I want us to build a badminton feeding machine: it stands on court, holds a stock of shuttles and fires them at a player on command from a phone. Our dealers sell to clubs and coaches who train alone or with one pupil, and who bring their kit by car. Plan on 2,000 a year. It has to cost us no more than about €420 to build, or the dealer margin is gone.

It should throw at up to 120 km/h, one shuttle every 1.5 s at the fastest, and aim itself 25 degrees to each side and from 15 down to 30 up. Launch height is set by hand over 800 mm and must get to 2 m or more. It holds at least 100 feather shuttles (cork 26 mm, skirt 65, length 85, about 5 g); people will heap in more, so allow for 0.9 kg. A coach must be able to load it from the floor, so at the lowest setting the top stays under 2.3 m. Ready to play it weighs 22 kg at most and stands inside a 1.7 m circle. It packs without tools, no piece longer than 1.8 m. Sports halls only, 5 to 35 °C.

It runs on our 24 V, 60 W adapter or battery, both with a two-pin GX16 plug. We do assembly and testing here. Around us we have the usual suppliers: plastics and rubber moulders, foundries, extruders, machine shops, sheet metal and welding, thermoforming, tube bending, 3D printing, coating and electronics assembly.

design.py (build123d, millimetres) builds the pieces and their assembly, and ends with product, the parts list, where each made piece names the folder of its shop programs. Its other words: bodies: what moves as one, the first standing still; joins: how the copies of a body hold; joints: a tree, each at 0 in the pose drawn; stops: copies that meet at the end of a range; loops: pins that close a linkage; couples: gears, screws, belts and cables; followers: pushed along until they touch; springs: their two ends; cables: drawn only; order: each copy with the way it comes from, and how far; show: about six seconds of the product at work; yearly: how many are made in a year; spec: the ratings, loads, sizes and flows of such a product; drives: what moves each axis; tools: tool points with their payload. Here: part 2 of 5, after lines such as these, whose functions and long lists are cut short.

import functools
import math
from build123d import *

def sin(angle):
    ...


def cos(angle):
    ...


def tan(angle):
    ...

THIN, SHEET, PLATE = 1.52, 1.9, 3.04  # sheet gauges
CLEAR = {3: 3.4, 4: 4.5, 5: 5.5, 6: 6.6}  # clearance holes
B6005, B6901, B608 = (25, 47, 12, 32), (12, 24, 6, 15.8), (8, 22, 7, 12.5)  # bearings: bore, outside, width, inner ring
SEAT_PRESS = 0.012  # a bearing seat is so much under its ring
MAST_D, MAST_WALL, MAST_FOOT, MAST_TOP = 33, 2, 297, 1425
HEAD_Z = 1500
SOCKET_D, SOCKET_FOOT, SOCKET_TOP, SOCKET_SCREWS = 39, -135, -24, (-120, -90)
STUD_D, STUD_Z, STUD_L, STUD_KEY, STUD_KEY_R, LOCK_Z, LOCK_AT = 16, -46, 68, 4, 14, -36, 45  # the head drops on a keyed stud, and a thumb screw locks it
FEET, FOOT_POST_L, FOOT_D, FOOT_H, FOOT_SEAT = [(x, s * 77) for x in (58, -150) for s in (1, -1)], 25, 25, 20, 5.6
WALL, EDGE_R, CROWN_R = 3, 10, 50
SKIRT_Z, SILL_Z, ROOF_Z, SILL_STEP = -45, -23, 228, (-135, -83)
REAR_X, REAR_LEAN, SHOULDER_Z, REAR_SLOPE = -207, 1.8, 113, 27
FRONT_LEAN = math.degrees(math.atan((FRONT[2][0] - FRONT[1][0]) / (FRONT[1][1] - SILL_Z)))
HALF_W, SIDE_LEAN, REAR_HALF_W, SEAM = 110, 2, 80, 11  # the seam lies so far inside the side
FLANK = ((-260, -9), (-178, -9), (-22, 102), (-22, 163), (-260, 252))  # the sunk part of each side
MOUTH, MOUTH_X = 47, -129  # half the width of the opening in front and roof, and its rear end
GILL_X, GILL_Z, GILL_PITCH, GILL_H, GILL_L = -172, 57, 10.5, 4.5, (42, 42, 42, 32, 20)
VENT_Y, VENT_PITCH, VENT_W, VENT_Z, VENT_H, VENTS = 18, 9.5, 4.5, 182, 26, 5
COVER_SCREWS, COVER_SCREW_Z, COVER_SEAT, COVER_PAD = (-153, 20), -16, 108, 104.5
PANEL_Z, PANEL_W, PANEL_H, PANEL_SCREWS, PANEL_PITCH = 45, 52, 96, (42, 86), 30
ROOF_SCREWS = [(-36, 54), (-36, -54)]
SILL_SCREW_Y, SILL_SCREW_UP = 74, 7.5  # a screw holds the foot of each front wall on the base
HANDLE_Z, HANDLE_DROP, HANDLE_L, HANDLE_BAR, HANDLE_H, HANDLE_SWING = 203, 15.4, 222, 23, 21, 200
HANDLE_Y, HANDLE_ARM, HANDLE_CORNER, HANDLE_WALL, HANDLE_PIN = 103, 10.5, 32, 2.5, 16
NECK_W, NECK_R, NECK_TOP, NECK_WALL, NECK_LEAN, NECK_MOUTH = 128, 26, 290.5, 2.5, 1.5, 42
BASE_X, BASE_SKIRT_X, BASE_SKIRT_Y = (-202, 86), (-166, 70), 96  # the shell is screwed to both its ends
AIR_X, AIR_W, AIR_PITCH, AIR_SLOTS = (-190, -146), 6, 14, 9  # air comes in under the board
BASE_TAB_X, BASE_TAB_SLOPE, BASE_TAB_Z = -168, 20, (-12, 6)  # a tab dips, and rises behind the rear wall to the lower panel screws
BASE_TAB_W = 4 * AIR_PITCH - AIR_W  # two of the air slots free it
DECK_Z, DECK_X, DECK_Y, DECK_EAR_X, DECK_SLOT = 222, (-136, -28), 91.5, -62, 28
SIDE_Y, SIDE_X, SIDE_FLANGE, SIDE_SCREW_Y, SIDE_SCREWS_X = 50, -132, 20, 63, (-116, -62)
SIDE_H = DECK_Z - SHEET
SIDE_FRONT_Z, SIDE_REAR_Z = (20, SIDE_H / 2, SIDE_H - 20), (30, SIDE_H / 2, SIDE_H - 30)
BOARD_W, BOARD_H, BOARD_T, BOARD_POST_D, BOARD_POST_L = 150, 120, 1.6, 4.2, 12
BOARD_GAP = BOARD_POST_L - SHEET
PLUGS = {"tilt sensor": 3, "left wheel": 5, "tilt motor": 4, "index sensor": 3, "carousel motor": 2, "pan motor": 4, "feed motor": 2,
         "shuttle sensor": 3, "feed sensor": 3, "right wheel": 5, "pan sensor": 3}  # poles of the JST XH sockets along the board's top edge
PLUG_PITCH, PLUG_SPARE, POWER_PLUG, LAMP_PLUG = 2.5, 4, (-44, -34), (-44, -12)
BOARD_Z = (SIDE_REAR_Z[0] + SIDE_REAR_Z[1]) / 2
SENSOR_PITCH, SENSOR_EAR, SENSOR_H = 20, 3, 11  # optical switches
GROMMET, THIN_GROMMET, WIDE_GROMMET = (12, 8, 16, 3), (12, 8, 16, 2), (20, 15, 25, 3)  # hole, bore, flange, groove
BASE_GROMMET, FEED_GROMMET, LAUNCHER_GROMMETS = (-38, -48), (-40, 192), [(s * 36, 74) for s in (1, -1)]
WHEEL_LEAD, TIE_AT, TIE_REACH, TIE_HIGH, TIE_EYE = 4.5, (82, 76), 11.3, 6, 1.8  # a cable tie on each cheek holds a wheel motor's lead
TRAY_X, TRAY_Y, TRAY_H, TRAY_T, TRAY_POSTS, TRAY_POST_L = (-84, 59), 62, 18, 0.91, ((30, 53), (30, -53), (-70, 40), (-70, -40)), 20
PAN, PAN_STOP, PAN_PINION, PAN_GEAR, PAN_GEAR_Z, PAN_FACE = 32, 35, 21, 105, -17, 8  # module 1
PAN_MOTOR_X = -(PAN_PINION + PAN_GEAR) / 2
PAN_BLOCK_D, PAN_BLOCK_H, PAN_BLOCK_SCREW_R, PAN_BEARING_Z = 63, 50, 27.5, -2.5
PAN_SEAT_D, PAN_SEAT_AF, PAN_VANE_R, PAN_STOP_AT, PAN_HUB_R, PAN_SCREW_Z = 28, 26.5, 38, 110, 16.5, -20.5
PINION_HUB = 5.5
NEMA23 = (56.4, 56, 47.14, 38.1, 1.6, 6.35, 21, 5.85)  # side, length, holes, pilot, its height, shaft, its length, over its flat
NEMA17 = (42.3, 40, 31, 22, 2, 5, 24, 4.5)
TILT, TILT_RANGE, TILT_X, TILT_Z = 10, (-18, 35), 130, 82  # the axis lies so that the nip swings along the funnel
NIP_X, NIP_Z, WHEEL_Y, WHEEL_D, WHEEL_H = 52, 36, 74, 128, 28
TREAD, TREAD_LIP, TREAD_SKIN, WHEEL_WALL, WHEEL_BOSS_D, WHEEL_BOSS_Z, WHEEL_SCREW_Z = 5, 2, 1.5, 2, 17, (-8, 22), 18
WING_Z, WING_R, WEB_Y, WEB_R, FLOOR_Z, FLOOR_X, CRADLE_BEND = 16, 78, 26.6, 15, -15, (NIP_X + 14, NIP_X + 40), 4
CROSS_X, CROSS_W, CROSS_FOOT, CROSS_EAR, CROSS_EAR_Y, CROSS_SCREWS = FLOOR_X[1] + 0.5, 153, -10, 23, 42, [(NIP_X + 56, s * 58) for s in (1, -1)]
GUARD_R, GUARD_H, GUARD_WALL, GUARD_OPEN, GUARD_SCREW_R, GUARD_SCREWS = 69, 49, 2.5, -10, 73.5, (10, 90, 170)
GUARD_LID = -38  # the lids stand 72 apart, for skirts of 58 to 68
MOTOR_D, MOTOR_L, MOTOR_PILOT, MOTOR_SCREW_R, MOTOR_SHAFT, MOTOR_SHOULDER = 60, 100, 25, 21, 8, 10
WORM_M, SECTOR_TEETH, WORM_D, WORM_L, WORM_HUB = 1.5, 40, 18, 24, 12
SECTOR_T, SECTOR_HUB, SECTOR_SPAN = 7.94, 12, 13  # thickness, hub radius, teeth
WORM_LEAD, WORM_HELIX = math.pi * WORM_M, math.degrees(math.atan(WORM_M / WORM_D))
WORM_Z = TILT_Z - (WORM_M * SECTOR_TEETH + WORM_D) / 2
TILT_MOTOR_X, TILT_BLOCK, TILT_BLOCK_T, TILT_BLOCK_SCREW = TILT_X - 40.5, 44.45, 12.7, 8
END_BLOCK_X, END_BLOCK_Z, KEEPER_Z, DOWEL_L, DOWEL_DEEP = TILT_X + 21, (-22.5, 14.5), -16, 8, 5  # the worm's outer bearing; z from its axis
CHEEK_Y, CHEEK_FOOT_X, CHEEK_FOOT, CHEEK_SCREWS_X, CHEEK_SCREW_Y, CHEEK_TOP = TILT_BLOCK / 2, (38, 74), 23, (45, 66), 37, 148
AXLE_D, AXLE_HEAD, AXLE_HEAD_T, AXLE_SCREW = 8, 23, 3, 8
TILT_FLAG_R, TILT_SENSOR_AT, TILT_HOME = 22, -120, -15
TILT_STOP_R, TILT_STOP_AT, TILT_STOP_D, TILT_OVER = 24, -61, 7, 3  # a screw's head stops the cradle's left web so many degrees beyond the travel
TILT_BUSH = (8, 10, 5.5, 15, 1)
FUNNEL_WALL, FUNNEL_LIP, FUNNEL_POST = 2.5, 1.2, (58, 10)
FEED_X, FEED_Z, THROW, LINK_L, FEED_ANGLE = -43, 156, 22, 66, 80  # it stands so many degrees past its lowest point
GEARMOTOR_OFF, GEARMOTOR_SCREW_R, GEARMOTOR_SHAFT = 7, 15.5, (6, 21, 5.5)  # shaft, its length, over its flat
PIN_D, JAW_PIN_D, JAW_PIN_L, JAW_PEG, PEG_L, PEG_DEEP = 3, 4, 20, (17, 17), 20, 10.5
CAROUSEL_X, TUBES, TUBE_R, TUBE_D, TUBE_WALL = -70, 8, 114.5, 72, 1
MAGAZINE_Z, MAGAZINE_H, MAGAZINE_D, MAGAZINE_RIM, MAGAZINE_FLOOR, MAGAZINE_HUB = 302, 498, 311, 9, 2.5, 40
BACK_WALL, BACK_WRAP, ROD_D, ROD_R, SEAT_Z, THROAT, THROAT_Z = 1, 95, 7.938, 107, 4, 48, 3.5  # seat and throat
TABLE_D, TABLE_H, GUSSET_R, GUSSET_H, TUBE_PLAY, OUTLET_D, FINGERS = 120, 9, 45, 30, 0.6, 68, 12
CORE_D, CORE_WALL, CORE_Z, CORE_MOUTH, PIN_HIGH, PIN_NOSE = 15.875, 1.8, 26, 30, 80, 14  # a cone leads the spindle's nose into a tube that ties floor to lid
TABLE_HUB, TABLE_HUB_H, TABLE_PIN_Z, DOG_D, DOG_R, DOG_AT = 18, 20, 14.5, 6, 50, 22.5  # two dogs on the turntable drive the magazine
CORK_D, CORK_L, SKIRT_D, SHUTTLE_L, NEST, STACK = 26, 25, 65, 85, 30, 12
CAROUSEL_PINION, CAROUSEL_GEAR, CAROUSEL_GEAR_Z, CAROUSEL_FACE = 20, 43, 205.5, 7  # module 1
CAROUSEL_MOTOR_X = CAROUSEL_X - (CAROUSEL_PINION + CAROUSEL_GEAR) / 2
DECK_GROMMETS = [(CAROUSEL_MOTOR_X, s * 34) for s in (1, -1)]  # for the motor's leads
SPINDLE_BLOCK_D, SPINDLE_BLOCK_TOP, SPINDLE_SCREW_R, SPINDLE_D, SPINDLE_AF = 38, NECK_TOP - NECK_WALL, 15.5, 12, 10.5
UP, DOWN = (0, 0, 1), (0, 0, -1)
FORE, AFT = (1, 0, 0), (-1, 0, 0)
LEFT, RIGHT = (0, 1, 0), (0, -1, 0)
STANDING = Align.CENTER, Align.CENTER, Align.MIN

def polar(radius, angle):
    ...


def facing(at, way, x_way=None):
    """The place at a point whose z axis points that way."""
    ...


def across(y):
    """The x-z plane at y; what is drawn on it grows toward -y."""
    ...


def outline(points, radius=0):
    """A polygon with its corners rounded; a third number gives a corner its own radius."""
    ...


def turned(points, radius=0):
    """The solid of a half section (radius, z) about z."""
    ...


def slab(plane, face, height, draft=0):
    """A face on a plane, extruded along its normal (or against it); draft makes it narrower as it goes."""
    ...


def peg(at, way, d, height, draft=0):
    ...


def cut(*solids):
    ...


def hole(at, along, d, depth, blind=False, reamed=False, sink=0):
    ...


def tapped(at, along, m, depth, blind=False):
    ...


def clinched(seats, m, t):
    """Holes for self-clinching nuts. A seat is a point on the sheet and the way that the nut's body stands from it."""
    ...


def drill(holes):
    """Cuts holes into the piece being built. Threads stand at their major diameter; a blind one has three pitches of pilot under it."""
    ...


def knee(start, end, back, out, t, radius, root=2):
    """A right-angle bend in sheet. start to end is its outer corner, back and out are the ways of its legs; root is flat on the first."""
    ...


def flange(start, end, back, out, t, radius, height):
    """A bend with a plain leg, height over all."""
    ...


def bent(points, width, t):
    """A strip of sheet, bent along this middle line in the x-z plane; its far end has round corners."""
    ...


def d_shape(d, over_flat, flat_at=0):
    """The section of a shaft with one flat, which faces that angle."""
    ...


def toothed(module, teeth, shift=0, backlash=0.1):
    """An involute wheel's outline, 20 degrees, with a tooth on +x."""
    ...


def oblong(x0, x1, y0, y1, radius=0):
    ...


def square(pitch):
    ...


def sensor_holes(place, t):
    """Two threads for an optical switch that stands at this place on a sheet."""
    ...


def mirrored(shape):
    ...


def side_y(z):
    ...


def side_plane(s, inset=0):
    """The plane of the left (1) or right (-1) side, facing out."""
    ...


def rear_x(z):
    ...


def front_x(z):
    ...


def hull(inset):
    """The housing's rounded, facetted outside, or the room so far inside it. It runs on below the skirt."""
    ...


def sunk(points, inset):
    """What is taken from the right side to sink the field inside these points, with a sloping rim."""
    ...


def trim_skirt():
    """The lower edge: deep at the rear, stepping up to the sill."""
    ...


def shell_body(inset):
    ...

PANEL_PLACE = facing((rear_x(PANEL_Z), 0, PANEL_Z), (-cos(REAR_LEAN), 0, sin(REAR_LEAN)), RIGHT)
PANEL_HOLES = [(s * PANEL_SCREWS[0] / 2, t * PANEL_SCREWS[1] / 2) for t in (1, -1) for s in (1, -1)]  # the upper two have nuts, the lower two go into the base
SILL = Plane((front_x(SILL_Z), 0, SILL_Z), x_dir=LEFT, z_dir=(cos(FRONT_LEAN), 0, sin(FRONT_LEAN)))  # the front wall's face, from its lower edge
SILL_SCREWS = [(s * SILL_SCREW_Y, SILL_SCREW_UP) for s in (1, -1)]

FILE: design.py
def rear_windows():
    """The vents and the openings for the panel, drawn along x from behind."""
    def window(y, z, face, reach=7):
        return slab(Plane.YZ.offset(rear_x(z) + reach), Pos(y, z) * face, -100, -1)

    def box(w, h, r):
        return outline([(-w / 2, -h / 2), (w / 2, -h / 2), (w / 2, h / 2), (-w / 2, h / 2)], r)

    vents = [window(s * (VENT_Y + k * VENT_PITCH), VENT_Z, box(VENT_W - 0.4, VENT_H - 0.4, 1.5), 12) for s in (1, -1) for k in range(VENTS)]
    screws = [peg((rear_x(PANEL_Z) + 7, y, PANEL_Z + z), AFT, CLEAR[3], 100, -1) for y, z in PANEL_HOLES]
    return [*vents, *screws, window(0, PANEL_Z, box(PANEL_SCREWS[0] - 7, PANEL_SCREWS[1] + 2, 13))]


def make_shell():
    """Rear wall, roof and front wall in one; the side covers close it."""
    mouth = outline([(MOUTH_X - 5, -MOUTH - 5, 10), (130, -MOUTH - 5), (130, MOUTH + 5), (MOUTH_X - 5, MOUTH + 5, 10)])
    neck, deep = CLEAR[4] / 2, SILL_SCREW_UP + 1
    fork = outline([(neck + deep * tan(1), -deep), (neck, neck + 0.5, neck - 0.1), (-neck, neck + 0.5, neck - 0.1), (-neck - deep * tan(1), -deep)])
    with BuildPart() as shell:
        add(shell_body(0))
        cut(shell_body(WALL))
        trim_skirt()
        for at in ROOF_SCREWS:  # pads that stand on the deck
            add(peg((*at, DECK_Z), UP, 6.4, ROOF_Z - WALL - DECK_Z + 0.2, -2))
            cut(peg((*at, DECK_Z), UP, CLEAR[3], ROOF_Z - DECK_Z, 1))
        with BuildSketch(SILL.offset(1)):  # forks for the sill screws
            with Locations(*SILL_SCREWS):
                add(fork)
        extrude(amount=-WALL - 2, mode=Mode.SUBTRACT)
        cut(slab(Plane.XY.offset(SKIRT_Z), mouth, ROOF_Z - SKIRT_Z + 2, 1), *rear_windows())
    return shell.part


def cover_room():
    with BuildPart() as room:
        add(hull(WALL))
        cut(sunk(FLANK, WALL))
    return room.solid()


def make_right_cover():
    handle_y = side_y(HANDLE_Z)
    with BuildPart() as cover:
        add(hull(0))
        cut(sunk(FLANK, 0))
        cut(cover_room())
        split(bisect_by=side_plane(-1, SEAM), keep=Keep.TOP)
        trim_skirt()
        for k, length in enumerate(GILL_L):
            slot = Pos(GILL_X, GILL_Z - k * GILL_PITCH) * outline([(0, -GILL_H / 2), (length, -GILL_H / 2), (length, GILL_H / 2), (0, GILL_H / 2)], 1.8)
            cut(slab(across(-HALF_W - 1), slot, -SEAM - 8, 1))
        for x in COVER_SCREWS:
            add(peg((x, -COVER_PAD, COVER_SCREW_Z), RIGHT, 10, COVER_SEAT - COVER_PAD, -3))
            cut(peg((x, -COVER_SEAT, COVER_SCREW_Z), RIGHT, 8.2, 4, -3), peg((x, -COVER_SEAT, COVER_SCREW_Z), LEFT, CLEAR[4], 4))
        add([peg((0, 1 - handle_y, HANDLE_Z), RIGHT, 13, HANDLE_Y - handle_y + 0.8, 3), peg((0, -DECK_Y - 0.1, HANDLE_Z), RIGHT, 10.5, handle_y - DECK_Y - 1, -1.5)])
        cut(peg((0, -DECK_Y, HANDLE_Z), RIGHT, 6.4, HANDLE_Y - DECK_Y, -0.6))
    return cover.part


def make_left_cover():
    with BuildPart() as cover:
        add(mirrored(make_right_cover()))
    return cover.part


def neck_body(inset):
    half = NECK_W / 2 - inset
    with BuildPart() as body:
        add(slab(Plane.XY, outline([(-half, -half), (half, -half), (half, half), (-half, half)], NECK_R - inset), NECK_TOP - ROOF_Z - inset, NECK_LEAN))
        fillet(body.faces().sort_by(Axis.Z)[-1].edges(), 4 - inset)
    return body.solid()


NECK_SCREWS = [polar(SPINDLE_SCREW_R, a) for a in (90, 270)]


def make_neck():
    """The collar round the carousel drive; the gripper reaches out of its front."""
    high = NECK_TOP - ROOF_Z
    with BuildPart() as neck:
        add(neck_body(0))
        cut(neck_body(NECK_WALL))
        cut(slab(Plane.YZ.offset(NECK_W / 2 - 12), outline([(-NECK_MOUTH, -1), (NECK_MOUTH, -1), (NECK_MOUTH - 3, high - 5, 6), (3 - NECK_MOUTH, high - 5, 6)]), 20))
        cut(peg((0, 0, high), DOWN, 18, NECK_WALL), *(peg((*at, high), DOWN, CLEAR[3], NECK_WALL) for at in NECK_SCREWS))
    return neck.part


def handle_eyes(s):
    """The bore and the recess for one pivot screw."""
    floor, r = HANDLE_Y + HANDLE_WALL, HANDLE_H / 2 - HANDLE_WALL - 0.1
    seat = DECK_Y + HANDLE_PIN - 0.2 - floor
    recess = slab(Plane.XY, outline([(r, r, r - 0.1), (-r, r, 3), (-r, -r, 3), (r, -r, r - 0.1)]), 40, -1) - peg((0, 0, 0), UP, 10.4, seat, 2)
    return facing((0, s * floor, 0), (0, s, 0), FORE) * (recess + peg((0, 0, seat), DOWN, 6.4, seat + HANDLE_WALL + 1, 1))


def make_handle():
    """A bail that lies along -x from its pivots, cored from below."""
    def plan(inset, start):
        out, inn, far, near = HANDLE_Y + HANDLE_ARM - inset, HANDLE_Y + inset, inset - HANDLE_L, HANDLE_BAR - HANDLE_L - inset
        corner, nook = HANDLE_CORNER - inset * 0.6, 18 + inset * 0.6
        half = [(far, out - corner, 8 - inset), (far + corner, out, 8 - inset), (start, out), (start, inn), (near + nook, inn, 4 + inset), (near, inn - nook, 4 + inset)]
        return outline(half + [(p[0], -p[1], *p[2:]) for p in half[::-1]])

    half = HANDLE_H / 2
    with BuildPart() as handle:
        for way in (1, -1):
            add(slab(Plane.XY, plan(0, half + 2), way * half, 1))
        fillet(handle.faces().sort_by(Axis.Z)[-1].edges(), 2)
        with BuildSketch(Plane.XZ):  # round ends
            Rectangle(half + 4, HANDLE_H + 2, align=(Align.MIN, Align.CENTER))
            Circle(half + 0.2, mode=Mode.SUBTRACT)
        extrude(amount=HALF_W + 10, both=True, mode=Mode.SUBTRACT)
        cut(slab(Plane.XY.offset(-half), plan(HANDLE_WALL, -half), HANDLE_H - HANDLE_WALL, 1), handle_eyes(1), handle_eyes(-1))
    return handle.part


def make_panel():
    with BuildPart() as panel:
        with BuildSketch():
            RectangleRounded(PANEL_W, PANEL_H, 3)
            Rectangle(28.5, 22, mode=Mode.SUBTRACT)  # cut-out of a 31 x 25 rocker switch
            with Locations((0, PANEL_PITCH), (0, -PANEL_PITCH)):
                Circle(8.1, mode=Mode.SUBTRACT)  # 16 mm lamp and GX16 socket
            with Locations(*PANEL_HOLES):
                Circle(CLEAR[3] / 2, mode=Mode.SUBTRACT)
        extrude(amount=THIN)
    return panel.part


def guard_body(inset):
    r, high = GUARD_R + 0.6 - inset, GUARD_H - inset
    lid = [(r - high * tan(1.5), high, 4 - inset), (26, high), (24, high - 1), (0, high - 1)]
    return turned([(0, 0), (r, 0), *lid] if inset else [(0, 0), (WING_R, 0), (WING_R - 0.1, GUARD_WALL), (r - GUARD_WALL * tan(1.5), GUARD_WALL), *lid])


def guard_mouth():
    """Where the wheel is bare: toward the other wheel, under the lid."""
    high = GUARD_H - GUARD_WALL - 1.5
    return slab(Plane.YZ.offset(-90), outline([(-90, -1), (GUARD_OPEN, -1), (GUARD_OPEN - 2, high, 5), (GUARD_LID, high), (GUARD_LID, GUARD_H + 1), (-90, GUARD_H + 1)]), 180)


def make_guard():
    with BuildPart() as guard:
        add(guard_body(0))
        cut(guard_body(GUARD_WALL), guard_mouth(), peg((0, 0, GUARD_H), DOWN, 12, 5))
        cut(*(peg((*polar(GUARD_SCREW_R, a), 0), UP, CLEAR[3], GUARD_WALL) for a in GUARD_SCREWS))
    return guard.part


# ---------------------------------------------------------------- Magazine

TUBE_AT = [polar(TUBE_R, k * 360 / TUBES) for k in range(TUBES)]
COLLAR_KEY = 150
ROD_AT = [polar(ROD_R, (k + 0.5) * 360 / TUBES) for k in range(TUBES)]


def make_magazine_plate():
    """Floor and lid of the magazine; the lid is the same plate turned over."""
    r, floor, rim, socket = MAGAZINE_D / 2, MAGAZINE_FLOOR, MAGAZINE_RIM, TUBE_D / 2 + 0.15
    mouth, core = CORE_MOUTH / 2, CORE_D / 2 + 0.05
    ring = turned([(socket, 1), (socket + 1.8, 1), (socket + 1.65, rim), (socket + 0.15, rim)])
    ring &= peg((-TUBE_R, 0, 0), UP, MAGAZINE_D - 20, rim, 2)
    ring -= slab(Plane.XY, Rot(0, 0, COLLAR_KEY) * oblong(30, 40, -2, 2), rim, -1)  # keys the outlet collar
    with BuildPart() as plate:
        add(turned([(0, 0), (r, 0), (r - 0.2, rim), (r - 2.2, rim), (r - 2.4, floor), (0, floor)]))
        with PolarLocations(TUBE_R, TUBES):
            add(ring)
        add([peg((*at, 1), UP, 13, SEAT_Z - 1) for at in ROD_AT])
        add(turned([(0, 1), (mouth + 2.2, 1), (core + 2.4, CORE_Z - 6), (core + 2.2, MAGAZINE_HUB), (0, MAGAZINE_HUB)]))
        rib = slab(Plane.XY.offset(1), oblong(7, TUBE_R - socket - 1, -1, 1), GUSSET_H, 0.6)
        rib &= slab(across(2), outline([(0, 0), (TUBE_R, 0), (TUBE_R, rim), (GUSSET_R, rim), (core, GUSSET_H), (0, GUSSET_H)]), 4)  # gussets carry the hub
        with PolarLocations(0, TUBES):
            add(rib)
        cut(turned([(0, 0), (mouth, 0), (SPINDLE_D / 2 + 0.3, CORE_Z - 2), (SPINDLE_D / 2 + 0.3, CORE_Z), (core, CORE_Z), (core + 0.15, MAGAZINE_HUB), (0, MAGAZINE_HUB)]))
        with BuildSketch(), PolarLocations(DOG_R, TUBES, DOG_AT):
            SlotOverall(2 * DOG_D, DOG_D + 0.3)
        extrude(amount=floor, mode=Mode.SUBTRACT)
        cut(*(peg((*at, 0), UP, OUTLET_D, floor) for at in TUBE_AT))
        drill([hole((*at, 0), UP, CLEAR[4], SEAT_Z, sink=9) for at in ROD_AT])
    return plate.part


OUTLET_R, OUTLET_H = TUBE_D / 2 - TUBE_WALL - 0.4, 15
OUTLET_CONE = [(OUTLET_R - 1.3, OUTLET_H), (THROAT / 2, THROAT_Z - MAGAZINE_FLOOR), (THROAT / 2 + 0.05, 0)]


def make_outlet_collar():
    """Soft, of 85 Shore A. Its fingers hold a full stack of 1.1 N by the lowest skirt; a pull of 7 N folds them back until the skirt passes."""
    r, top = OUTLET_R, OUTLET_H
    with BuildPart() as collar:
        add(turned([(r - 1, 0), (TUBE_D / 2, 0), (TUBE_D / 2, SEAT_Z - MAGAZINE_FLOOR), (r, SEAT_Z - MAGAZINE_FLOOR), (r - 0.3, top),
                    *OUTLET_CONE, (THROAT / 2 + 0.9, 0), (r - 2.3, top - 3.9), (r - 1.25, top - 3.9)]))
        add(slab(Plane.XY, Rot(0, 0, COLLAR_KEY) * oblong(r, TUBE_D / 2 + 2, -1.85, 1.85), SEAT_Z - MAGAZINE_FLOOR))
        with PolarLocations(0, FINGERS, 180 / FINGERS):
            add(slab(Plane.XY, oblong(20, r - 1.5, -1.2, 1.2), top, 1), mode=Mode.SUBTRACT)
    return collar.part


def tube(d, wall, length):
    with BuildPart() as part:
        with BuildSketch():
            Circle(d / 2)
            Circle(d / 2 - wall, mode=Mode.SUBTRACT)
        extrude(amount=length)
    return part.part


TUBE_L, BACK_L, ROD_L = MAGAZINE_H - SEAT_Z - MAGAZINE_FLOOR - TUBE_PLAY, MAGAZINE_H - 2 * MAGAZINE_RIM - TUBE_PLAY, MAGAZINE_H - 2 * SEAT_Z
ROD_HOLES = [tapped((0, 0, 0), UP, 4, 10, blind=True), tapped((0, 0, ROD_L), DOWN, 4, 10, blind=True)]


def make_magazine_tube():
    return tube(TUBE_D, TUBE_WALL, TUBE_L)


CORE_L = MAGAZINE_H - 2 * CORE_Z - TUBE_PLAY


def make_core_tube():
    return tube(CORE_D, CORE_WALL, CORE_L)


def back_section():
    """A half-round channel behind a tube; its two ribs lie against the tie rods."""
    r, rod = TUBE_D / 2 + 0.1, Vector(ROD_AT[0]) - Vector(TUBE_AT[0])
    with BuildSketch(mode=Mode.PRIVATE) as section:
        Circle(r + BACK_WALL)
        for s in (1, -1):
            with Locations(Location((0, 0), s * math.degrees(math.atan2(rod.Y, rod.X)))), Locations((r + 3.4, -s * (ROD_D + BACK_WALL + 0.2) / 2)):
                Rectangle(8, BACK_WALL)
        Circle(r, mode=Mode.SUBTRACT)
        add(outline([(0, 0), polar(60, BACK_WRAP - 180), (60, -60), (60, 60), polar(60, 180 - BACK_WRAP)]), mode=Mode.SUBTRACT)
    return section.face()


def make_tube_back():
    with BuildPart() as back:
        extrude(back_section(), amount=BACK_L, dir=UP)
    return back.part


def make_tie_rod():
    with BuildPart() as rod:
        Cylinder(ROD_D / 2, ROD_L, align=STANDING)
        drill(ROD_HOLES)
    return rod.part


TABLE_BORE = hole((0, 0, 0), UP, SPINDLE_D + 0.02, TABLE_HUB_H, reamed=True)
TABLE_HOLES = [TABLE_BORE, hole((TABLE_HUB / 2, 0, TABLE_PIN_Z), AFT, PIN_D, TABLE_HUB)]


def make_turntable(machined=True):
    """It is pinned to the spindle. The magazine stands on its face, and drops on its dogs within an eighth of a turn."""
    hub, web, dog = TABLE_HUB / 2, TABLE_H - 2.5, DOG_D / 2
    with BuildPart() as table:
        add(turned([(0, TABLE_HUB_H), (hub - 0.12, TABLE_HUB_H), (hub, TABLE_H), (TABLE_D / 2 - 0.2, TABLE_H), (TABLE_D / 2, 0), (TABLE_D / 2 - 2.4, 0), (TABLE_D / 2 - 2.6, web),
                    (hub - 0.4, web), (hub - 0.6, 0), (0, 0)]))
        rib = slab(Plane.YZ.offset(8), outline([(-0.75, 0), (0.75, 0), (0.9, TABLE_H - 2), (-0.9, TABLE_H - 2)]), TABLE_D / 2 - 10)
        with PolarLocations(0, TUBES):
            add(rib)
        with PolarLocations(DOG_R, 2, DOG_AT):
            add(turned([(0, TABLE_H), (dog, TABLE_H), (dog, TABLE_H + MAGAZINE_FLOOR), (1, TABLE_H + 6, 0.8), (0, TABLE_H + 6)]))
            add(peg((0, 0, web), UP, 2.6, 5.5, 2), mode=Mode.SUBTRACT)
        if machined:
            drill(TABLE_HOLES)
        else:
            cut(peg((0, 0, 0), UP, SPINDLE_D - 0.1, TABLE_HUB_H, 0.55))
    return table.part


def make_shuttle_stack():
    """Twelve nested feather shuttles, cork down."""
    cork, skirt, flare_angle = CORK_D / 2, SKIRT_D / 2, (SKIRT_D - CORK_D) / 2 / (SHUTTLE_L - CORK_L)
    top = SHUTTLE_L + (STACK - 1) * NEST
    rims = [p for k in range(STACK - 1) for p in ((skirt, SHUTTLE_L + k * NEST), (skirt - NEST * flare_angle, SHUTTLE_L + k * NEST))]
    with BuildPart() as stack:
        with BuildSketch(Plane.XZ):
            add(outline([(0, cork), (cork, cork), (cork, CORK_L), *rims, (skirt, top), (skirt - 1, top), (cork - 1, top - SHUTTLE_L + CORK_L), (0, top - SHUTTLE_L + CORK_L)]))
            with Locations((0, cork)):
                Circle(cork)
            split(bisect_by=Plane.YZ)
        revolve(axis=Axis.Z)
        notch = slab(Plane.XY.offset(SHUTTLE_L - 12), outline([(skirt - 3, 0), (skirt + 1, -4), (skirt + 1, 4)]), top)
        with PolarLocations(0, 16):  # the feathers' tips
            add(notch, mode=Mode.SUBTRACT)
    return stack.part


# ---------------------------------------------------------------- Pan drive, in the head's frame

CLIP_Z = PAN_BLOCK_H + 0.05
MAST_END, STUD_R, STUD_TOP = MAST_TOP - HEAD_Z, STUD_D / 2 - 0.03, STUD_Z + STUD_L
ADAPTER_LOW = [(SOCKET_D / 2 - 0.5, SOCKET_FOOT), (SOCKET_D / 2, SOCKET_FOOT + 0.5)]
ADAPTER_HIGH = [(SOCKET_D / 2, STUD_Z - 0.3), (SOCKET_D / 2 - 0.3, STUD_Z), (STUD_R, STUD_Z), (STUD_R, STUD_TOP - 12), (STUD_R - 4, STUD_TOP)]
ADAPTER_BORE = [(MAST_D / 2 + 0.95, SOCKET_FOOT), (MAST_D / 2 + 0.15, SOCKET_FOOT + 0.8), (MAST_D / 2 + 0.15, MAST_END)]
ADAPTER_DRILL = hole((0, 0, SOCKET_FOOT), UP, 25, 70, blind=True)
DIMPLE_D, DIMPLE, LOCK_TIP = 5.5, 0.5, STUD_R - 0.95  # the thumb screw's tip seats in the drill's cone
ADAPTER_HOLES = [*(hole((0, SOCKET_D / 2, z), RIGHT, CLEAR[5], 3.5) for z in SOCKET_SCREWS), hole((-STUD_KEY_R, 0, STUD_Z), DOWN, STUD_KEY - 0.02, 7.5, blind=True, reamed=True),
                 hole((*polar(STUD_R, LOCK_AT), LOCK_Z), polar(-1, LOCK_AT) + (0,), DIMPLE_D, DIMPLE, blind=True)]


def make_column_adapter():
    """A socket that stays on the inner column, with the stud for the head."""
    with BuildPart() as adapter:
        add(turned([(0, MAST_END), *ADAPTER_BORE[::-1], *ADAPTER_LOW, *ADAPTER_HIGH, (0, STUD_TOP)]))
        drill([ADAPTER_DRILL, *ADAPTER_HOLES])
    return adapter.part


SPIGOT_R, SPIGOT_END = B6005[0] / 2 - 0.007, PAN_BLOCK_H + 4  # g6: the inner rings slide on
SPIGOT_LOW = [(SOCKET_D / 2 - 0.3, STUD_Z), (SOCKET_D / 2, STUD_Z + 0.3), (SOCKET_D / 2, SOCKET_TOP - 0.5)]
SPIGOT_HIGH = [(SOCKET_D / 2 - 0.5, SOCKET_TOP), (PAN_SEAT_D / 2, SOCKET_TOP), (PAN_SEAT_D / 2, PAN_BEARING_Z - 0.3), (PAN_SEAT_D / 2 - 0.3, PAN_BEARING_Z),
               (SPIGOT_R, PAN_BEARING_Z), (SPIGOT_R, SPIGOT_END - 0.8), (SPIGOT_R - 0.8, SPIGOT_END)]
SPIGOT_MOUTH = [(STUD_D / 2 + 1.5, STUD_Z), (STUD_D / 2, STUD_Z + 1.5)]
PAN_FLAT = PAN_SEAT_AF - PAN_SEAT_D / 2 + 0.05
SPIGOT_HOLES = [tapped((PAN_FLAT, 0, PAN_SCREW_Z), AFT, 3, PAN_FLAT - STUD_D / 2 + 0.2), hole((-STUD_KEY_R, 0, STUD_Z), UP, STUD_KEY + 0.1, 6, blind=True, sink=5.5),
                tapped((*polar(SOCKET_D / 2, LOCK_AT), LOCK_Z), polar(-1, LOCK_AT) + (0,), 5, (SOCKET_D - STUD_D) / 2 + 0.4)]
CLIP_GROOVE = 23.9, 1.3  # DIN 471, 25 x 1.2


def make_spigot():
    """The head's fixed, hollow axle. It ends above the feet, so that the head can be set down."""
    with BuildPart() as spigot:
        add(turned([*SPIGOT_MOUTH[::-1], *SPIGOT_LOW, *SPIGOT_HIGH, (STUD_D / 2, SPIGOT_END)]))
        cut(turned([(CLIP_GROOVE[0] / 2, CLIP_Z), (14, CLIP_Z), (14, CLIP_Z + CLIP_GROOVE[1]), (CLIP_GROOVE[0] / 2, CLIP_Z + CLIP_GROOVE[1])]))
        cut(slab(Plane.XY.offset(SOCKET_TOP), oblong(PAN_FLAT, 16, -9, 9), PAN_BEARING_Z - SOCKET_TOP))
        drill(SPIGOT_HOLES)
    return spigot.part


def housing(d, length, bearing, proud):
    """A round block with a bearing seat (N7) at each end; the lower bearing stands proud and centres it in the sheet. Gives its outside and its bore."""
    seat, neck, low, high = bearing[1] / 2 - SEAT_PRESS / 2, bearing[1] / 2 - 2, bearing[2] - proud, length - bearing[2]
    return ([(d / 2 - 0.5, 0), (d / 2, 0.5), (d / 2, length - 0.5), (d / 2 - 0.5, length)],
            [(seat + 0.4, 0), (seat, 0.4), (seat, low), (neck, low), (neck, high), (seat, high), (seat, length - 0.4), (seat + 0.4, length)])


PAN_BLOCK = housing(PAN_BLOCK_D, PAN_BLOCK_H, B6005, -PAN_BEARING_Z)
PAN_BLOCK_SCREWS = [polar(PAN_BLOCK_SCREW_R, a) for a in (45, 135, 225, 315)]
PAN_BLOCK_HOLES = [tapped((*at, 0), UP, 4, 11, blind=True) for at in PAN_BLOCK_SCREWS]


def make_pan_block():
    with BuildPart() as block:
        add(turned(PAN_BLOCK[0] + PAN_BLOCK[1][::-1]))
        drill(PAN_BLOCK_HOLES)
    return block.part


PAN_SPACER = 31.75, 3, PAN_BLOCK_H - PAN_BEARING_Z - 2 * B6005[2]  # tube, wall, length


def make_pan_spacer():
    """It stands between the inner rings."""
    return tube(*PAN_SPACER)


PAN_GEAR_HOLES = [hole((PAN_HUB_R, 0, PAN_SCREW_Z), AFT, 3.1, PAN_HUB_R - PAN_FLAT)]


def make_pan_gear(machined=True):
    """It is screwed to the spigot's flat and stands still. Its vane gives the home signal; two gusseted ribs are the hard stops."""
    web, top, rim = PAN_GEAR_Z + 2.3, PAN_BEARING_Z - 0.1, PAN_GEAR / 2 - 3.7
    vane_top, stop_h = -PLATE - SENSOR_EAR - 1, -PLATE - 1 - web
    with BuildPart() as gear:
        add(slab(Plane.XY.offset(PAN_GEAR_Z), toothed(1, PAN_GEAR, backlash=0.15), PAN_FACE))
        cut(peg((0, 0, web), UP, 2 * rim, PAN_FACE, -1))
        add(turned([(0, SOCKET_TOP), (PAN_HUB_R - 0.15, SOCKET_TOP), (PAN_HUB_R, PAN_GEAR_Z), (PAN_HUB_R, web), (B6005[3] / 2 - 0.1, top), (0, top)]))
        vane = Plane.YZ * outline([(-PAN_VANE_R - 1, web), (1 - PAN_VANE_R, web), (0.8 - PAN_VANE_R, vane_top), (-PAN_VANE_R - 0.8, vane_top)])
        add(Solid.revolve(vane, PAN_STOP + 5, Axis.Z))
        for s in (1, -1):
            place = Pos(0, 0, web) * Rot(0, 0, PAN_STOP_AT + s * (PAN_STOP + math.degrees(math.asin((3.5 + 1.4) / PAN_VANE_R))))
            gusset = slab(Plane.XY, Pos(PAN_VANE_R - 0.5, s * 9) * oblong(-1.2, 1.2, -9, 9), stop_h, 1)
            gusset &= slab(Plane.YZ, outline([(0, 0), (s * 17, 0), (s * 17, 1), (0, stop_h)]), PAN_VANE_R + 2)
            add([place * slab(Plane.XY, oblong(PAN_VANE_R - 5, PAN_VANE_R + 2.5, -1.55, 1.55), stop_h, 1), place * gusset])
        cut(slab(Plane.XY.offset(SOCKET_TOP), d_shape(PAN_SEAT_D + 0.55, PAN_SEAT_AF + 0.6), top - SOCKET_TOP, 0.6))
        if machined:
            drill(PAN_GEAR_HOLES)
    return gear.part


def pinion_sizes(teeth, bore, face):
    """The blank's outside, and the hole for the set screw in its hub."""
    hub, tip, top = teeth / 2 - 2, teeth / 2 + 1, PINION_HUB + face
    return ([(hub - 0.3, 0), (hub, 0.3), (hub, PINION_HUB), (tip, PINION_HUB), (tip, top)],
            [tapped((-hub, 0, PINION_HUB / 2), FORE, 3, hub - bore / 2 + 0.3)])


def pinion(teeth, bore, face):
    blank, holes = pinion_sizes(teeth, bore, face)
    with BuildPart() as part:
        add(turned([(0, 0), *blank[:3], (0, PINION_HUB)]))
        add(slab(Plane.XY.offset(PINION_HUB), toothed(1, teeth), face))
        drill([hole((0, 0, 0), UP, bore + 0.02, PINION_HUB + face), *holes])
    return part.part


PAN_PINION_SIZE, CAROUSEL_PINION_SIZE = (PAN_PINION, NEMA23[5], PAN_FACE + 0.5), (CAROUSEL_PINION, GEARMOTOR_SHAFT[0], CAROUSEL_FACE + 1)


def make_pan_pinion():
    return pinion(*PAN_PINION_SIZE)


# ---------------------------------------------------------------- Chassis

def gearmotor_screws(place):
    return [tuple(Plane(place).from_local_coords((GEARMOTOR_SCREW_R * cos(a), GEARMOTOR_SCREW_R * sin(a) - GEARMOTOR_OFF))) for a in (30, 150, 270)]


PAN_MOTOR_AT = facing((PAN_MOTOR_X, 0, 0), DOWN, LEFT)
PAN_MOTOR_SCREWS = [(PAN_MOTOR_X + x, y) for x, y in square(NEMA23[2])]
PAN_SENSOR_AT = facing((0, -PAN_VANE_R, -PLATE), DOWN, LEFT)
SIDE_SCREWS = [(x, s * SIDE_SCREW_Y) for s in (1, -1) for x in SIDE_SCREWS_X]
CHEEK_SCREWS = [(x, s * CHEEK_SCREW_Y) for s in (1, -1) for x in CHEEK_SCREWS_X]
PAN_STOP_SCREW = polar(PAN_VANE_R, PAN_STOP_AT)
PAN_MOTOR_NUTS, FOOT_NUTS = [((*at, -PLATE), DOWN) for at in PAN_MOTOR_SCREWS], [((*at, 0), UP) for at in FEET]
BASE_NUTS = [((*PAN_STOP_SCREW, 0), UP), *(((x, s * (COVER_PAD - PLATE), COVER_SCREW_Z), (0, -s, 0)) for s in (1, -1) for x in COVER_SCREWS),
             *((tuple(SILL.from_local_coords((*at, -WALL - PLATE))), tuple(-SILL.z_dir)) for at in SILL_SCREWS)]
BASE_HOLES = [*clinched(PAN_MOTOR_NUTS + FOOT_NUTS, 5, PLATE), *clinched(BASE_NUTS, 4, PLATE), *(tapped((*at, 0), DOWN, 3, PLATE) for at in TRAY_POSTS),
              *sensor_holes(PAN_SENSOR_AT, PLATE),
              *(tapped(Plane(PANEL_PLACE).from_local_coords((*at, -WALL)), tuple(-Plane(PANEL_PLACE).z_dir), 3, PLATE) for at in PANEL_HOLES[2:])]

def make_base():
    inset, relief, middle, behind = 2 * PLATE + 2, BASE_TAB_W / 2 + AIR_W, -PLATE / 2, WALL + PLATE / 2
    half = [(BASE_TAB_X, relief), (BASE_X[0], relief, 3), (BASE_X[0], REAR_HALF_W - 4, 4), (BASE_SKIRT_X[0] - 14, COVER_PAD - inset, 4), (BASE_X[1] - inset, COVER_PAD - inset)]
    rise = [(rear_x(z) + behind / cos(REAR_LEAN), z) for z in BASE_TAB_Z]
    dip = rise[0][0] + (middle - BASE_TAB_Z[0]) / tan(BASE_TAB_SLOPE), middle
    with BuildPart() as base:
        with BuildSketch():
            add(outline(half + [(p[0], -p[1], *p[2:]) for p in half[::-1]]))
            Circle(B6005[1] / 2 + 0.1, mode=Mode.SUBTRACT)
            with Locations((PAN_MOTOR_X, 0)):
                Circle(NEMA23[3] / 2 + 0.1, mode=Mode.SUBTRACT)  # NEMA 23 pilot
            with Locations(*PAN_BLOCK_SCREWS, *SIDE_SCREWS, *CHEEK_SCREWS):
                Circle(CLEAR[4] / 2, mode=Mode.SUBTRACT)
            for y in ((k - AIR_SLOTS // 2) * AIR_PITCH for k in range(AIR_SLOTS)):
                start = AIR_X[0] if abs(y) > BASE_TAB_W / 2 else BASE_TAB_X + PLATE
                with Locations(((start + AIR_X[1]) / 2, y)):
                    SlotOverall(AIR_X[1] - start, AIR_W, mode=Mode.SUBTRACT)
            with Locations(BASE_GROMMET):
                Circle(GROMMET[0] / 2, mode=Mode.SUBTRACT)  # for the pan sensor's lead
        extrude(amount=-PLATE)
        for s in (1, -1):
            flange((BASE_SKIRT_X[0], s * COVER_PAD, 0), (BASE_SKIRT_X[1], s * COVER_PAD, 0), (0, -s, 0), DOWN, PLATE, PLATE, -SILL_Z)
        add(bent([(BASE_X[1] - inset, middle), *((front_x(z) - behind / cos(FRONT_LEAN), z) for z in (middle, SILL_Z))], 2 * BASE_SKIRT_Y - 4, PLATE))
        add(bent([(BASE_TAB_X, middle), dip, *rise], BASE_TAB_W, PLATE))
        drill(BASE_HOLES)
    return base.part


def make_gear_cover():
    inset, (x0, x1) = 2 * TRAY_T + 2, TRAY_X
    with BuildPart() as tray:
        with BuildSketch():
            add(oblong(x0 + inset, x1 - inset, inset - TRAY_Y, TRAY_Y - inset))
            Circle(SOCKET_D / 2 + 1, mode=Mode.SUBTRACT)
            with Locations(*TRAY_POSTS):
                Circle(CLEAR[3] / 2, mode=Mode.SUBTRACT)
        extrude(amount=TRAY_T)
        for s in (1, -1):
            flange((x0 + inset + 1, s * TRAY_Y, 0), (x1 - inset - 1, s * TRAY_Y, 0), (0, -s, 0), UP, TRAY_T, TRAY_T, TRAY_H)
        for x, back in ((x0, FORE), (x1, AFT)):
            flange((x, inset + 1 - TRAY_Y, 0), (x, TRAY_Y - inset - 1, 0), back, UP, TRAY_T, TRAY_T, TRAY_H)
    return tray.part


SIDE_FRONT = FEED_X - PLATE
SIDE_NUTS = [*(((x, SIDE_SCREW_Y, s * (SIDE_H / 2 - SHEET)), (0, 0, -s)) for s in (1, -1) for x in SIDE_SCREWS_X),
             *(((SIDE_FRONT - SHEET, SIDE_SCREW_Y, z - SIDE_H / 2), AFT) for z in SIDE_FRONT_Z)]
SIDE_HOLES = [*clinched(SIDE_NUTS, 4, SHEET), *(hole((SIDE_X, SIDE_SCREW_Y, z - SIDE_H / 2), FORE, BOARD_POST_D, SHEET) for z in SIDE_REAR_Z)]


def make_side_plate():
    """A tray that is the same above and below its middle, so that it serves both sides."""
    inset, half = 2 * SHEET + 2, SIDE_H / 2
    with BuildPart() as plate:
        with BuildSketch(across(SIDE_Y + SHEET)):
            add(oblong(SIDE_X + inset, SIDE_FRONT - inset, inset - half, half - inset))
            with Locations(((SIDE_X + SIDE_FRONT) / 2, 0)), GridLocations(1, half - 10, 1, 2):
                RectangleRounded(46, 70, 10, mode=Mode.SUBTRACT)
        extrude(amount=SHEET)
        for s in (1, -1):
            flange((SIDE_X + inset + 1, SIDE_Y, s * half), (SIDE_FRONT - inset - 1, SIDE_Y, s * half), (0, 0, -s), LEFT, SHEET, SHEET, SIDE_FLANGE)
        for x, back in ((SIDE_X, FORE), (SIDE_FRONT, AFT)):
            flange((x, SIDE_Y, inset + 1 - half), (x, SIDE_Y, half - inset - 1), back, LEFT, SHEET, SHEET, SIDE_FLANGE)
        drill(SIDE_HOLES)
    return plate.part


CAROUSEL_MOTOR_AT = facing((CAROUSEL_MOTOR_X, 0, DECK_Z), DOWN, LEFT)
SPINDLE_SCREWS = [polar(SPINDLE_SCREW_R, a) for a in (45, 135, 225, 315)]
STANDOFF_D = 7.1  # shank of an M4 or M5 self-clinching standoff
ROOF_NUTS = [((*at, DECK_Z - SHEET), DOWN) for at in ROOF_SCREWS]
DECK_HOLES = [*clinched(ROOF_NUTS, 3, SHEET), *(hole((0, s * DECK_Y, HANDLE_Z), (0, -s, 0), STANDOFF_D, SHEET) for s in (1, -1))]


def make_deck():
    """It carries the carousel; its two ears take the handle."""
    reach, side = 2 * SHEET, SIDE_Y + SIDE_FLANGE
    half = [(DECK_X[0], side, 4), (DECK_EAR_X - 16, side, 4), (DECK_EAR_X, DECK_Y - reach - 2), (DECK_X[1], DECK_Y - reach - 2), (DECK_X[1], DECK_SLOT, 2), (SIDE_FRONT - 1.5, DECK_SLOT, 2)]
    top = DECK_Z - reach
    ear = outline([(DECK_EAR_X, top), (DECK_X[1], top), (DECK_X[1], top - 4, 2), (10, HANDLE_Z + 10, 9), (10, HANDLE_Z - 10, 9), (DECK_EAR_X, top - 16, 3)])
    with BuildPart() as deck:
        with BuildSketch(Plane.XY.offset(DECK_Z)):
            add(outline(half + [(p[0], -p[1], *p[2:]) for p in half[::-1]]))
            with Locations((CAROUSEL_X, 0)):
                Circle(B6901[1] / 2 + 0.1, mode=Mode.SUBTRACT)
                with Locations(*SPINDLE_SCREWS):
                    Circle(CLEAR[3] / 2, mode=Mode.SUBTRACT)
            with Locations((CAROUSEL_MOTOR_X, 0)):
                Circle(6.15, mode=Mode.SUBTRACT)  # the gearmotor's boss
            with Locations(*(at[:2] for at in gearmotor_screws(CAROUSEL_MOTOR_AT))):
                Circle(CLEAR[3] / 2, mode=Mode.SUBTRACT)
            with Locations(*DECK_GROMMETS):
                Circle(THIN_GROMMET[0] / 2, mode=Mode.SUBTRACT)
        extrude(amount=-SHEET)
        for s in (1, -1):
            knee((DECK_EAR_X, s * DECK_Y, DECK_Z), (DECK_X[1], s * DECK_Y, DECK_Z), (0, -s, 0), DOWN, SHEET, SHEET)
            add(slab(across(s * DECK_Y), ear, s * SHEET))
        cut(*(peg((*at, DECK_Z), DOWN, CLEAR[4], SHEET) for at in SIDE_SCREWS))
        drill(DECK_HOLES)
    return deck.part


BOARD_AT = facing((SIDE_X - BOARD_GAP, 0, BOARD_Z), AFT, RIGHT)
BOARD_HOLES = [(s * SIDE_SCREW_Y, z - BOARD_Z) for s in (1, -1) for z in SIDE_REAR_Z[:2]]


def plug_x(name):
    """The middle of a socket, along the board's top edge."""
    widths = [poles * PLUG_PITCH + PLUG_SPARE for poles in PLUGS.values()]
    k = list(PLUGS).index(name)
    return sum(widths[:k]) + widths[k] / 2 - sum(widths) / 2


def make_board():
    with BuildPart() as board:
        with BuildSketch():
            Rectangle(BOARD_W, BOARD_H)
            with Locations(*BOARD_HOLES):
                Circle(1.6, mode=Mode.SUBTRACT)
        extrude(amount=BOARD_T)
    return board.part


# ---------------------------------------------------------------- Launcher

TILT_SENSOR_PLACE = facing((TILT_X + TILT_FLAG_R * cos(TILT_SENSOR_AT), CHEEK_Y, TILT_Z + TILT_FLAG_R * sin(TILT_SENSOR_AT)), RIGHT, (cos(TILT_SENSOR_AT), 0, sin(TILT_SENSOR_AT)))
TILT_DOWELS = [(x + TILT_BLOCK_T / 2, WORM_Z) for x in (TILT_MOTOR_X, END_BLOCK_X)]  # reamed with the axle's seat, they set the worm's mesh
TILT_BLOCK_SCREWS = [(x, z + s * TILT_BLOCK_SCREW) for x, z in TILT_DOWELS for s in (1, -1)]
TILT_STOP = TILT_X + TILT_STOP_R * cos(TILT_STOP_AT), TILT_Z + TILT_STOP_R * sin(TILT_STOP_AT)


def cheek_nuts(s):
    inner = [TIE_AT, TILT_STOP] if s > 0 else [TIE_AT]
    return [*(((x, s * CHEEK_SCREW_Y, PLATE), UP) for x in CHEEK_SCREWS_X), *(((x, s * CHEEK_Y, z), (0, -s, 0)) for x, z in inner)]


def cheek_holes(s):
    return [hole((TILT_X, s * (CHEEK_Y + PLATE), TILT_Z), (0, -s, 0), TILT_BUSH[1], PLATE, reamed=True), *clinched(cheek_nuts(s), 4, PLATE),
            *(hole((x, s * (CHEEK_Y + PLATE), z), (0, -s, 0), PIN_D + 0.02, PLATE, reamed=True) for x, z in TILT_DOWELS), *(sensor_holes(TILT_SENSOR_PLACE, PLATE) if s > 0 else [])]


def cheek(s):
    """A bracket for the left (1) or right (-1) end of the tilt axle: its foot turns out, and the ledge for the funnel turns in."""
    inset, (x0, x1), ledge, nose = 2 * PLATE + 2, CHEEK_FOOT_X, FUNNEL_POST[0] + 7, END_BLOCK_X + TILT_BLOCK_T + 1
    with BuildPart() as part:
        with BuildSketch(across(s * CHEEK_Y)):
            add(outline([(x0, inset), (x1 + 14, inset, 6), (nose, WORM_Z - 15, 4), (nose, WORM_Z + 16, 6), (TILT_X + 8, TILT_Z + 11, 10),
                         (TILT_X - 26, TILT_Z + 11, 10), (ledge + 6, CHEEK_TOP - inset, 4), (x0, CHEEK_TOP - inset)]))
            add(outline([(x0 + 12, 24), (x1 - 3, 24), (x1 - 3, 104), (x0 + 12, 126)], 6), mode=Mode.SUBTRACT)
            with Locations(*TILT_BLOCK_SCREWS):
                Circle(CLEAR[4] / 2, mode=Mode.SUBTRACT)
        extrude(amount=-s * PLATE)
        flange((x0, s * CHEEK_Y, 0), (x1, s * CHEEK_Y, 0), UP, (0, s, 0), PLATE, PLATE, CHEEK_FOOT)
        flange((x0, s * (CHEEK_Y + PLATE), CHEEK_TOP), (ledge, s * (CHEEK_Y + PLATE), CHEEK_TOP), DOWN, (0, -s, 0), PLATE, PLATE, CHEEK_Y - 1)
        cut(peg((FUNNEL_POST[0], s * FUNNEL_POST[1], CHEEK_TOP), DOWN, CLEAR[3], PLATE))
        drill(cheek_holes(s))
    return part.part


def make_left_cheek():
    return cheek(1)


def make_right_cheek():
    return cheek(-1)


# Blocks and worm lie along their own z, which points forward; their x points up.
BLOCK_SIDE_HOLES = [h for s in (1, -1) for h in (
    hole((0, s * TILT_BLOCK / 2, TILT_BLOCK_T / 2), (0, -s, 0), PIN_D - 0.02, DOWEL_DEEP + 0.5, blind=True, reamed=True),
    *(tapped((x, s * TILT_BLOCK / 2, TILT_BLOCK_T / 2), (0, -s, 0), 4, 8.5, blind=True) for x in (TILT_BLOCK_SCREW, -TILT_BLOCK_SCREW)))]
END_BLOCK_NECK, END_BLOCK_HOLES = 18, [*BLOCK_SIDE_HOLES, tapped((KEEPER_Z, 0, TILT_BLOCK_T), DOWN, 4, TILT_BLOCK_T)]


def make_tilt_block():
    with BuildPart() as block:
        Box(TILT_BLOCK, TILT_BLOCK, TILT_BLOCK_T, align=STANDING)
        cut(peg((0, 0, 0), UP, NEMA17[3] + 0.1, TILT_BLOCK_T), peg((0, 0, 0), UP, NEMA17[3] + 0.9, 0.4, 45))  # NEMA 17 pilot
        drill([hole((*at, 0), UP, CLEAR[3], TILT_BLOCK_T) for at in square(NEMA17[2])] + BLOCK_SIDE_HOLES)
    return block.part


def make_worm_block():
    """It holds the 608 at the worm's far end, which takes the thrust: by its shoulder one way, by a keeper washer the other."""
    with BuildPart() as block:
        add(slab(Plane.XY, oblong(*END_BLOCK_Z, -TILT_BLOCK / 2, TILT_BLOCK / 2), TILT_BLOCK_T))
        cut(peg((0, 0, 0), UP, END_BLOCK_NECK, TILT_BLOCK_T), peg((0, 0, TILT_BLOCK_T), DOWN, B608[1] - SEAT_PRESS, B608[2]), peg((0, 0, TILT_BLOCK_T), DOWN, B608[1] + 0.8, 0.4, 45))
        drill(END_BLOCK_HOLES)
    return block.part


WORM_MID, WORM_TIP, WORM_ROOT = TILT_X - TILT_MOTOR_X, WORM_D / 2 + WORM_M, WORM_D / 2 - 1.25 * WORM_M
WORM_START, WORM_GAP, WORM_SEAT = 11, 1.1, B608[0] / 2 - 0.007  # the gap's width at its root; g6
WORM_FACE = END_BLOCK_X + TILT_BLOCK_T - TILT_MOTOR_X
WORM_SHOULDER, WORM_END = WORM_FACE - B608[2], WORM_FACE - 0.3
WORM_BLANK = [(WORM_HUB / 2 - 0.3, WORM_START), (WORM_HUB / 2, WORM_START + 0.3), (WORM_HUB / 2, WORM_MID - WORM_L / 2), (WORM_TIP, WORM_MID - WORM_L / 2),
              (WORM_TIP, WORM_MID + WORM_L / 2), (WORM_HUB / 2, WORM_MID + WORM_L / 2), (WORM_HUB / 2, WORM_SHOULDER), (WORM_SEAT, WORM_SHOULDER),
              (WORM_SEAT, WORM_END - 0.4), (WORM_SEAT - 0.4, WORM_END)]
WORM_END_HOLE = tapped((0, 0, WORM_END), DOWN, 4, 10.5, blind=True)
WORM_BORE = hole((0, 0, WORM_START), UP, NEMA17[5] + 0.02, NEMA17[6] + 2 - WORM_START, blind=True)
WORM_SCREW_AT = 40
WORM_HOLES = [tapped((*polar(WORM_HUB / 2, WORM_SCREW_AT), NEMA17[6] - 5), polar(-1, WORM_SCREW_AT) + (0,), 3, (WORM_HUB - NEMA17[5]) / 2 + 0.4)]


def make_worm():
    """One start, right hand; at under 5 degrees of lead it holds the launcher without power."""
    wide = WORM_GAP / 2 + (WORM_TIP + 0.3 - WORM_ROOT) * tan(20)
    section = Plane.XZ * outline([(WORM_ROOT, -WORM_GAP / 2), (WORM_TIP + 0.3, -wide), (WORM_TIP + 0.3, wide), (WORM_ROOT, WORM_GAP / 2)])
    groove = Solid.sweep(section, Wire([Edge.make_helix(WORM_LEAD, WORM_LEAD, WORM_D / 2)]), is_frenet=True)
    with BuildPart() as worm:
        add(turned([(0, WORM_START), *WORM_BLANK, (0, WORM_BLANK[-1][1])]))
        for k in range(-3, 3):
            cut(Pos(0, 0, WORM_MID + k * WORM_LEAD) * groove)
        drill([WORM_BORE, WORM_END_HOLE, *WORM_HOLES])
    return worm.part


def sector_blank():
    tip, half = WORM_M * (SECTOR_TEETH / 2 + 1), SECTOR_SPAN * 180 / SECTOR_TEETH
    with BuildSketch(mode=Mode.PRIVATE) as blank:
        with BuildLine():
            ThreePointArc(polar(tip, -90 - half), (0, -tip), polar(tip, half - 90))
            ThreePointArc((SECTOR_HUB, 0), (0, SECTOR_HUB), (-SECTOR_HUB, 0))
            for s in (1, -1):
                Polyline(polar(tip, s * half - 90), (s * SECTOR_HUB, -SECTOR_HUB / tan(half)), (s * SECTOR_HUB, 0))
        make_face()
    return blank.face()


TILT_FLAG = polar(TILT_FLAG_R, TILT_SENSOR_AT - TILT_HOME)
SECTOR_HOLES = [hole((0, 0, SECTOR_T / 2), DOWN, AXLE_D, SECTOR_T, reamed=True), hole((*TILT_FLAG, SECTOR_T / 2), DOWN, PIN_D - 0.02, SECTOR_T, reamed=True),
                hole((SECTOR_HUB, 0, 0), AFT, PIN_D, 2 * SECTOR_HUB)]


def make_sector():
    twist = math.degrees(SECTOR_T * tan(WORM_HELIX) / (WORM_M * SECTOR_TEETH / 2))
    teeth = Pos(0, 0, -SECTOR_T / 2) * Rot(0, 0, -twist / 2) * toothed(WORM_M, SECTOR_TEETH, backlash=0.15)
    with BuildPart() as sector:
        add(Solid.extrude_linear_with_rotation(teeth, (0, 0, 0), (0, 0, SECTOR_T), twist))
        with BuildSketch(Plane.XY.offset(-SECTOR_T)):
            Circle(2 * WORM_M * SECTOR_TEETH)
            add(sector_blank(), mode=Mode.SUBTRACT)
            add(outline([(0, 0), *(polar(70, s * SECTOR_SPAN * 180 / SECTOR_TEETH - 90) for s in (1, -1))]), mode=Mode.SUBTRACT)
        extrude(amount=2 * SECTOR_T, mode=Mode.SUBTRACT)
        drill(SECTOR_HOLES)
    return sector.part


WEB_OUT, AXLE_R = WEB_Y + PLATE, AXLE_D / 2 - 0.02
AXLE = [(AXLE_R - 0.4, -WEB_OUT), (AXLE_R, 0.4 - WEB_OUT), (AXLE_R, WEB_OUT), (AXLE_HEAD / 2, WEB_OUT), (AXLE_HEAD / 2, WEB_OUT + AXLE_HEAD_T)]
AXLE_HOLES = [hole((AXLE_R, 0, 0), AFT, PIN_D, 2 * AXLE_R), *(hole((s * AXLE_SCREW, 0, WEB_OUT + AXLE_HEAD_T), DOWN, 3.2, AXLE_HEAD_T) for s in (1, -1))]

AXLE_END_HOLE = tapped((0, 0, -WEB_OUT), UP, 4, 11, blind=True)


def make_tilt_axle():
    """Its head and a washer at its end also tie the cradle's webs against the squeeze of the wheels."""
    with BuildPart() as axle:
        add(turned([(0, AXLE[0][1]), *AXLE, (0, AXLE[-1][1])]))
        drill([AXLE_END_HOLE, *AXLE_HOLES])
    return axle.part


WING_TOP = WING_Z + PLATE
MOTOR_SCREWS = [polar(MOTOR_SCREW_R, a) for a in (45, 135, 225, 315)]
GUARD_SCREWS_AT = [(NIP_X + GUARD_SCREW_R * cos(a), s * (WHEEL_Y + GUARD_SCREW_R * sin(a))) for s in (1, -1) for a in GUARD_SCREWS]
CRADLE_HOLES = [*(hole((*at, WING_TOP), DOWN, CLEAR[3], PLATE) for at in GUARD_SCREWS_AT), *(tapped((s * AXLE_SCREW, WEB_OUT, 0), RIGHT, 3, PLATE) for s in (1, -1)),
                *(hole((*at, WING_TOP), DOWN, CLEAR[4], PLATE, sink=9) for at in CROSS_SCREWS)]


def make_cradle():
    """A top hat: a round wing for each motor, two webs on the axle, and a floor that joins them. The left web meets the tilt stop with its lower edge or its tail."""
    reach, (x0, x1) = CRADLE_BEND + PLATE, FLOOR_X
    high, low = WING_TOP - reach, FLOOR_Z + reach
    root, tip = (Vector(r, -TILT_STOP_D / 2).rotate(Axis.Z, TILT_STOP_AT - TILT_RANGE[1] - TILT_OVER) for r in (WEB_R - 2, TILT_STOP_R + 4))
    heels = {1: [(-WEB_R, tip.Y, 3), (tip.X, tip.Y, 2), (root.X, -WEB_R + 2, 3)], -1: [(-WEB_R, -WEB_R + 2, 11)]}
    with BuildPart() as cradle:
        add(slab(Plane.XY.offset(FLOOR_Z), oblong(x0, x1, reach - WEB_OUT, WEB_OUT - reach), PLATE))
        for s in (1, -1):
            knee((x0, s * WEB_OUT, FLOOR_Z), (x1, s * WEB_OUT, FLOOR_Z), (0, -s, 0), UP, PLATE, CRADLE_BEND)
            web = outline([(x1, high), (-WEB_R, high), *heels[s], (WEB_R - 3, -WEB_R + 2, 8), (x0 - 12, low + 2, 4), (x0, low + 2), (x0, low), (x1, low)])
            add(slab(across(s * WEB_OUT), web, s * PLATE))
            knee((-WEB_R, s * WEB_Y, WING_TOP), (x1, s * WEB_Y, WING_TOP), (0, s, 0), DOWN, PLATE, CRADLE_BEND)
            with BuildSketch(Plane.XY.offset(WING_Z)):
                with Locations((NIP_X, s * WHEEL_Y)):
                    Circle(WING_R)
                    Circle(MOTOR_PILOT / 2 + 0.1, mode=Mode.SUBTRACT)
                    with Locations(*MOTOR_SCREWS):
                        Circle(CLEAR[5] / 2, mode=Mode.SUBTRACT)
                Rectangle(300, 2 * (WEB_Y + reach + 2), mode=Mode.SUBTRACT)
            extrude(amount=PLATE)
        cut(peg((0, WEB_OUT, 0), RIGHT, AXLE_D + 0.15, 2 * WEB_OUT))
        drill(CRADLE_HOLES)
    return cradle.part


def make_cross_bar():
    """It joins the wings in front of the motors, and dips under the shuttle's skirt."""
    half, high = CROSS_W / 2, WING_Z - CRADLE_BEND - PLATE
    side = [(half, CROSS_FOOT, 3), (half, high), (CROSS_EAR_Y, high), (CROSS_EAR_Y, high - 2)]
    with BuildPart() as bar:
        with BuildSketch(Plane.YZ.offset(CROSS_X)):
            add(outline(side + [(-p[0], *p[1:]) for p in side[::-1]]))
            with Locations((0, NIP_Z)):
                Circle(SKIRT_D / 2 + 2, mode=Mode.SUBTRACT)
        extrude(amount=PLATE)
        for s in (1, -1):
            flange((CROSS_X, s * CROSS_EAR_Y, WING_Z), (CROSS_X, s * half, WING_Z), DOWN, FORE, PLATE, CRADLE_BEND, CROSS_EAR)
        cut(*(peg((*at, WING_Z), DOWN, CLEAR[4], PLATE) for at in CROSS_SCREWS))
    return bar.part


WHEEL_RIM, RIM_HALF, RIM_STOCK, WEB_HALF = WHEEL_D / 2 - TREAD, WHEEL_H / 2 - TREAD_LIP, 0.5, 1.25
RIM_INSIDE = WHEEL_RIM - WHEEL_WALL - 0.2
WHEEL_BORE = hole((0, 0, WHEEL_BOSS_Z[0]), UP, MOTOR_SHAFT + 0.01, WHEEL_BOSS_Z[1] - WHEEL_BOSS_Z[0], reamed=True)
WHEEL_HOLES = [tapped((0, WHEEL_BOSS_D / 2 - WHEEL_SCREW_Z * tan(1), WHEEL_SCREW_Z), RIGHT, 4, (WHEEL_BOSS_D - MOTOR_SHAFT) / 2 + 0.3)]


def rim_inside(s):
    """The rim's drafted inner face, from the web up (1) or down (-1)."""
    return [(RIM_INSIDE, s * WEB_HALF, 0.8), (RIM_INSIDE + RIM_HALF * tan(1), s * RIM_HALF)]
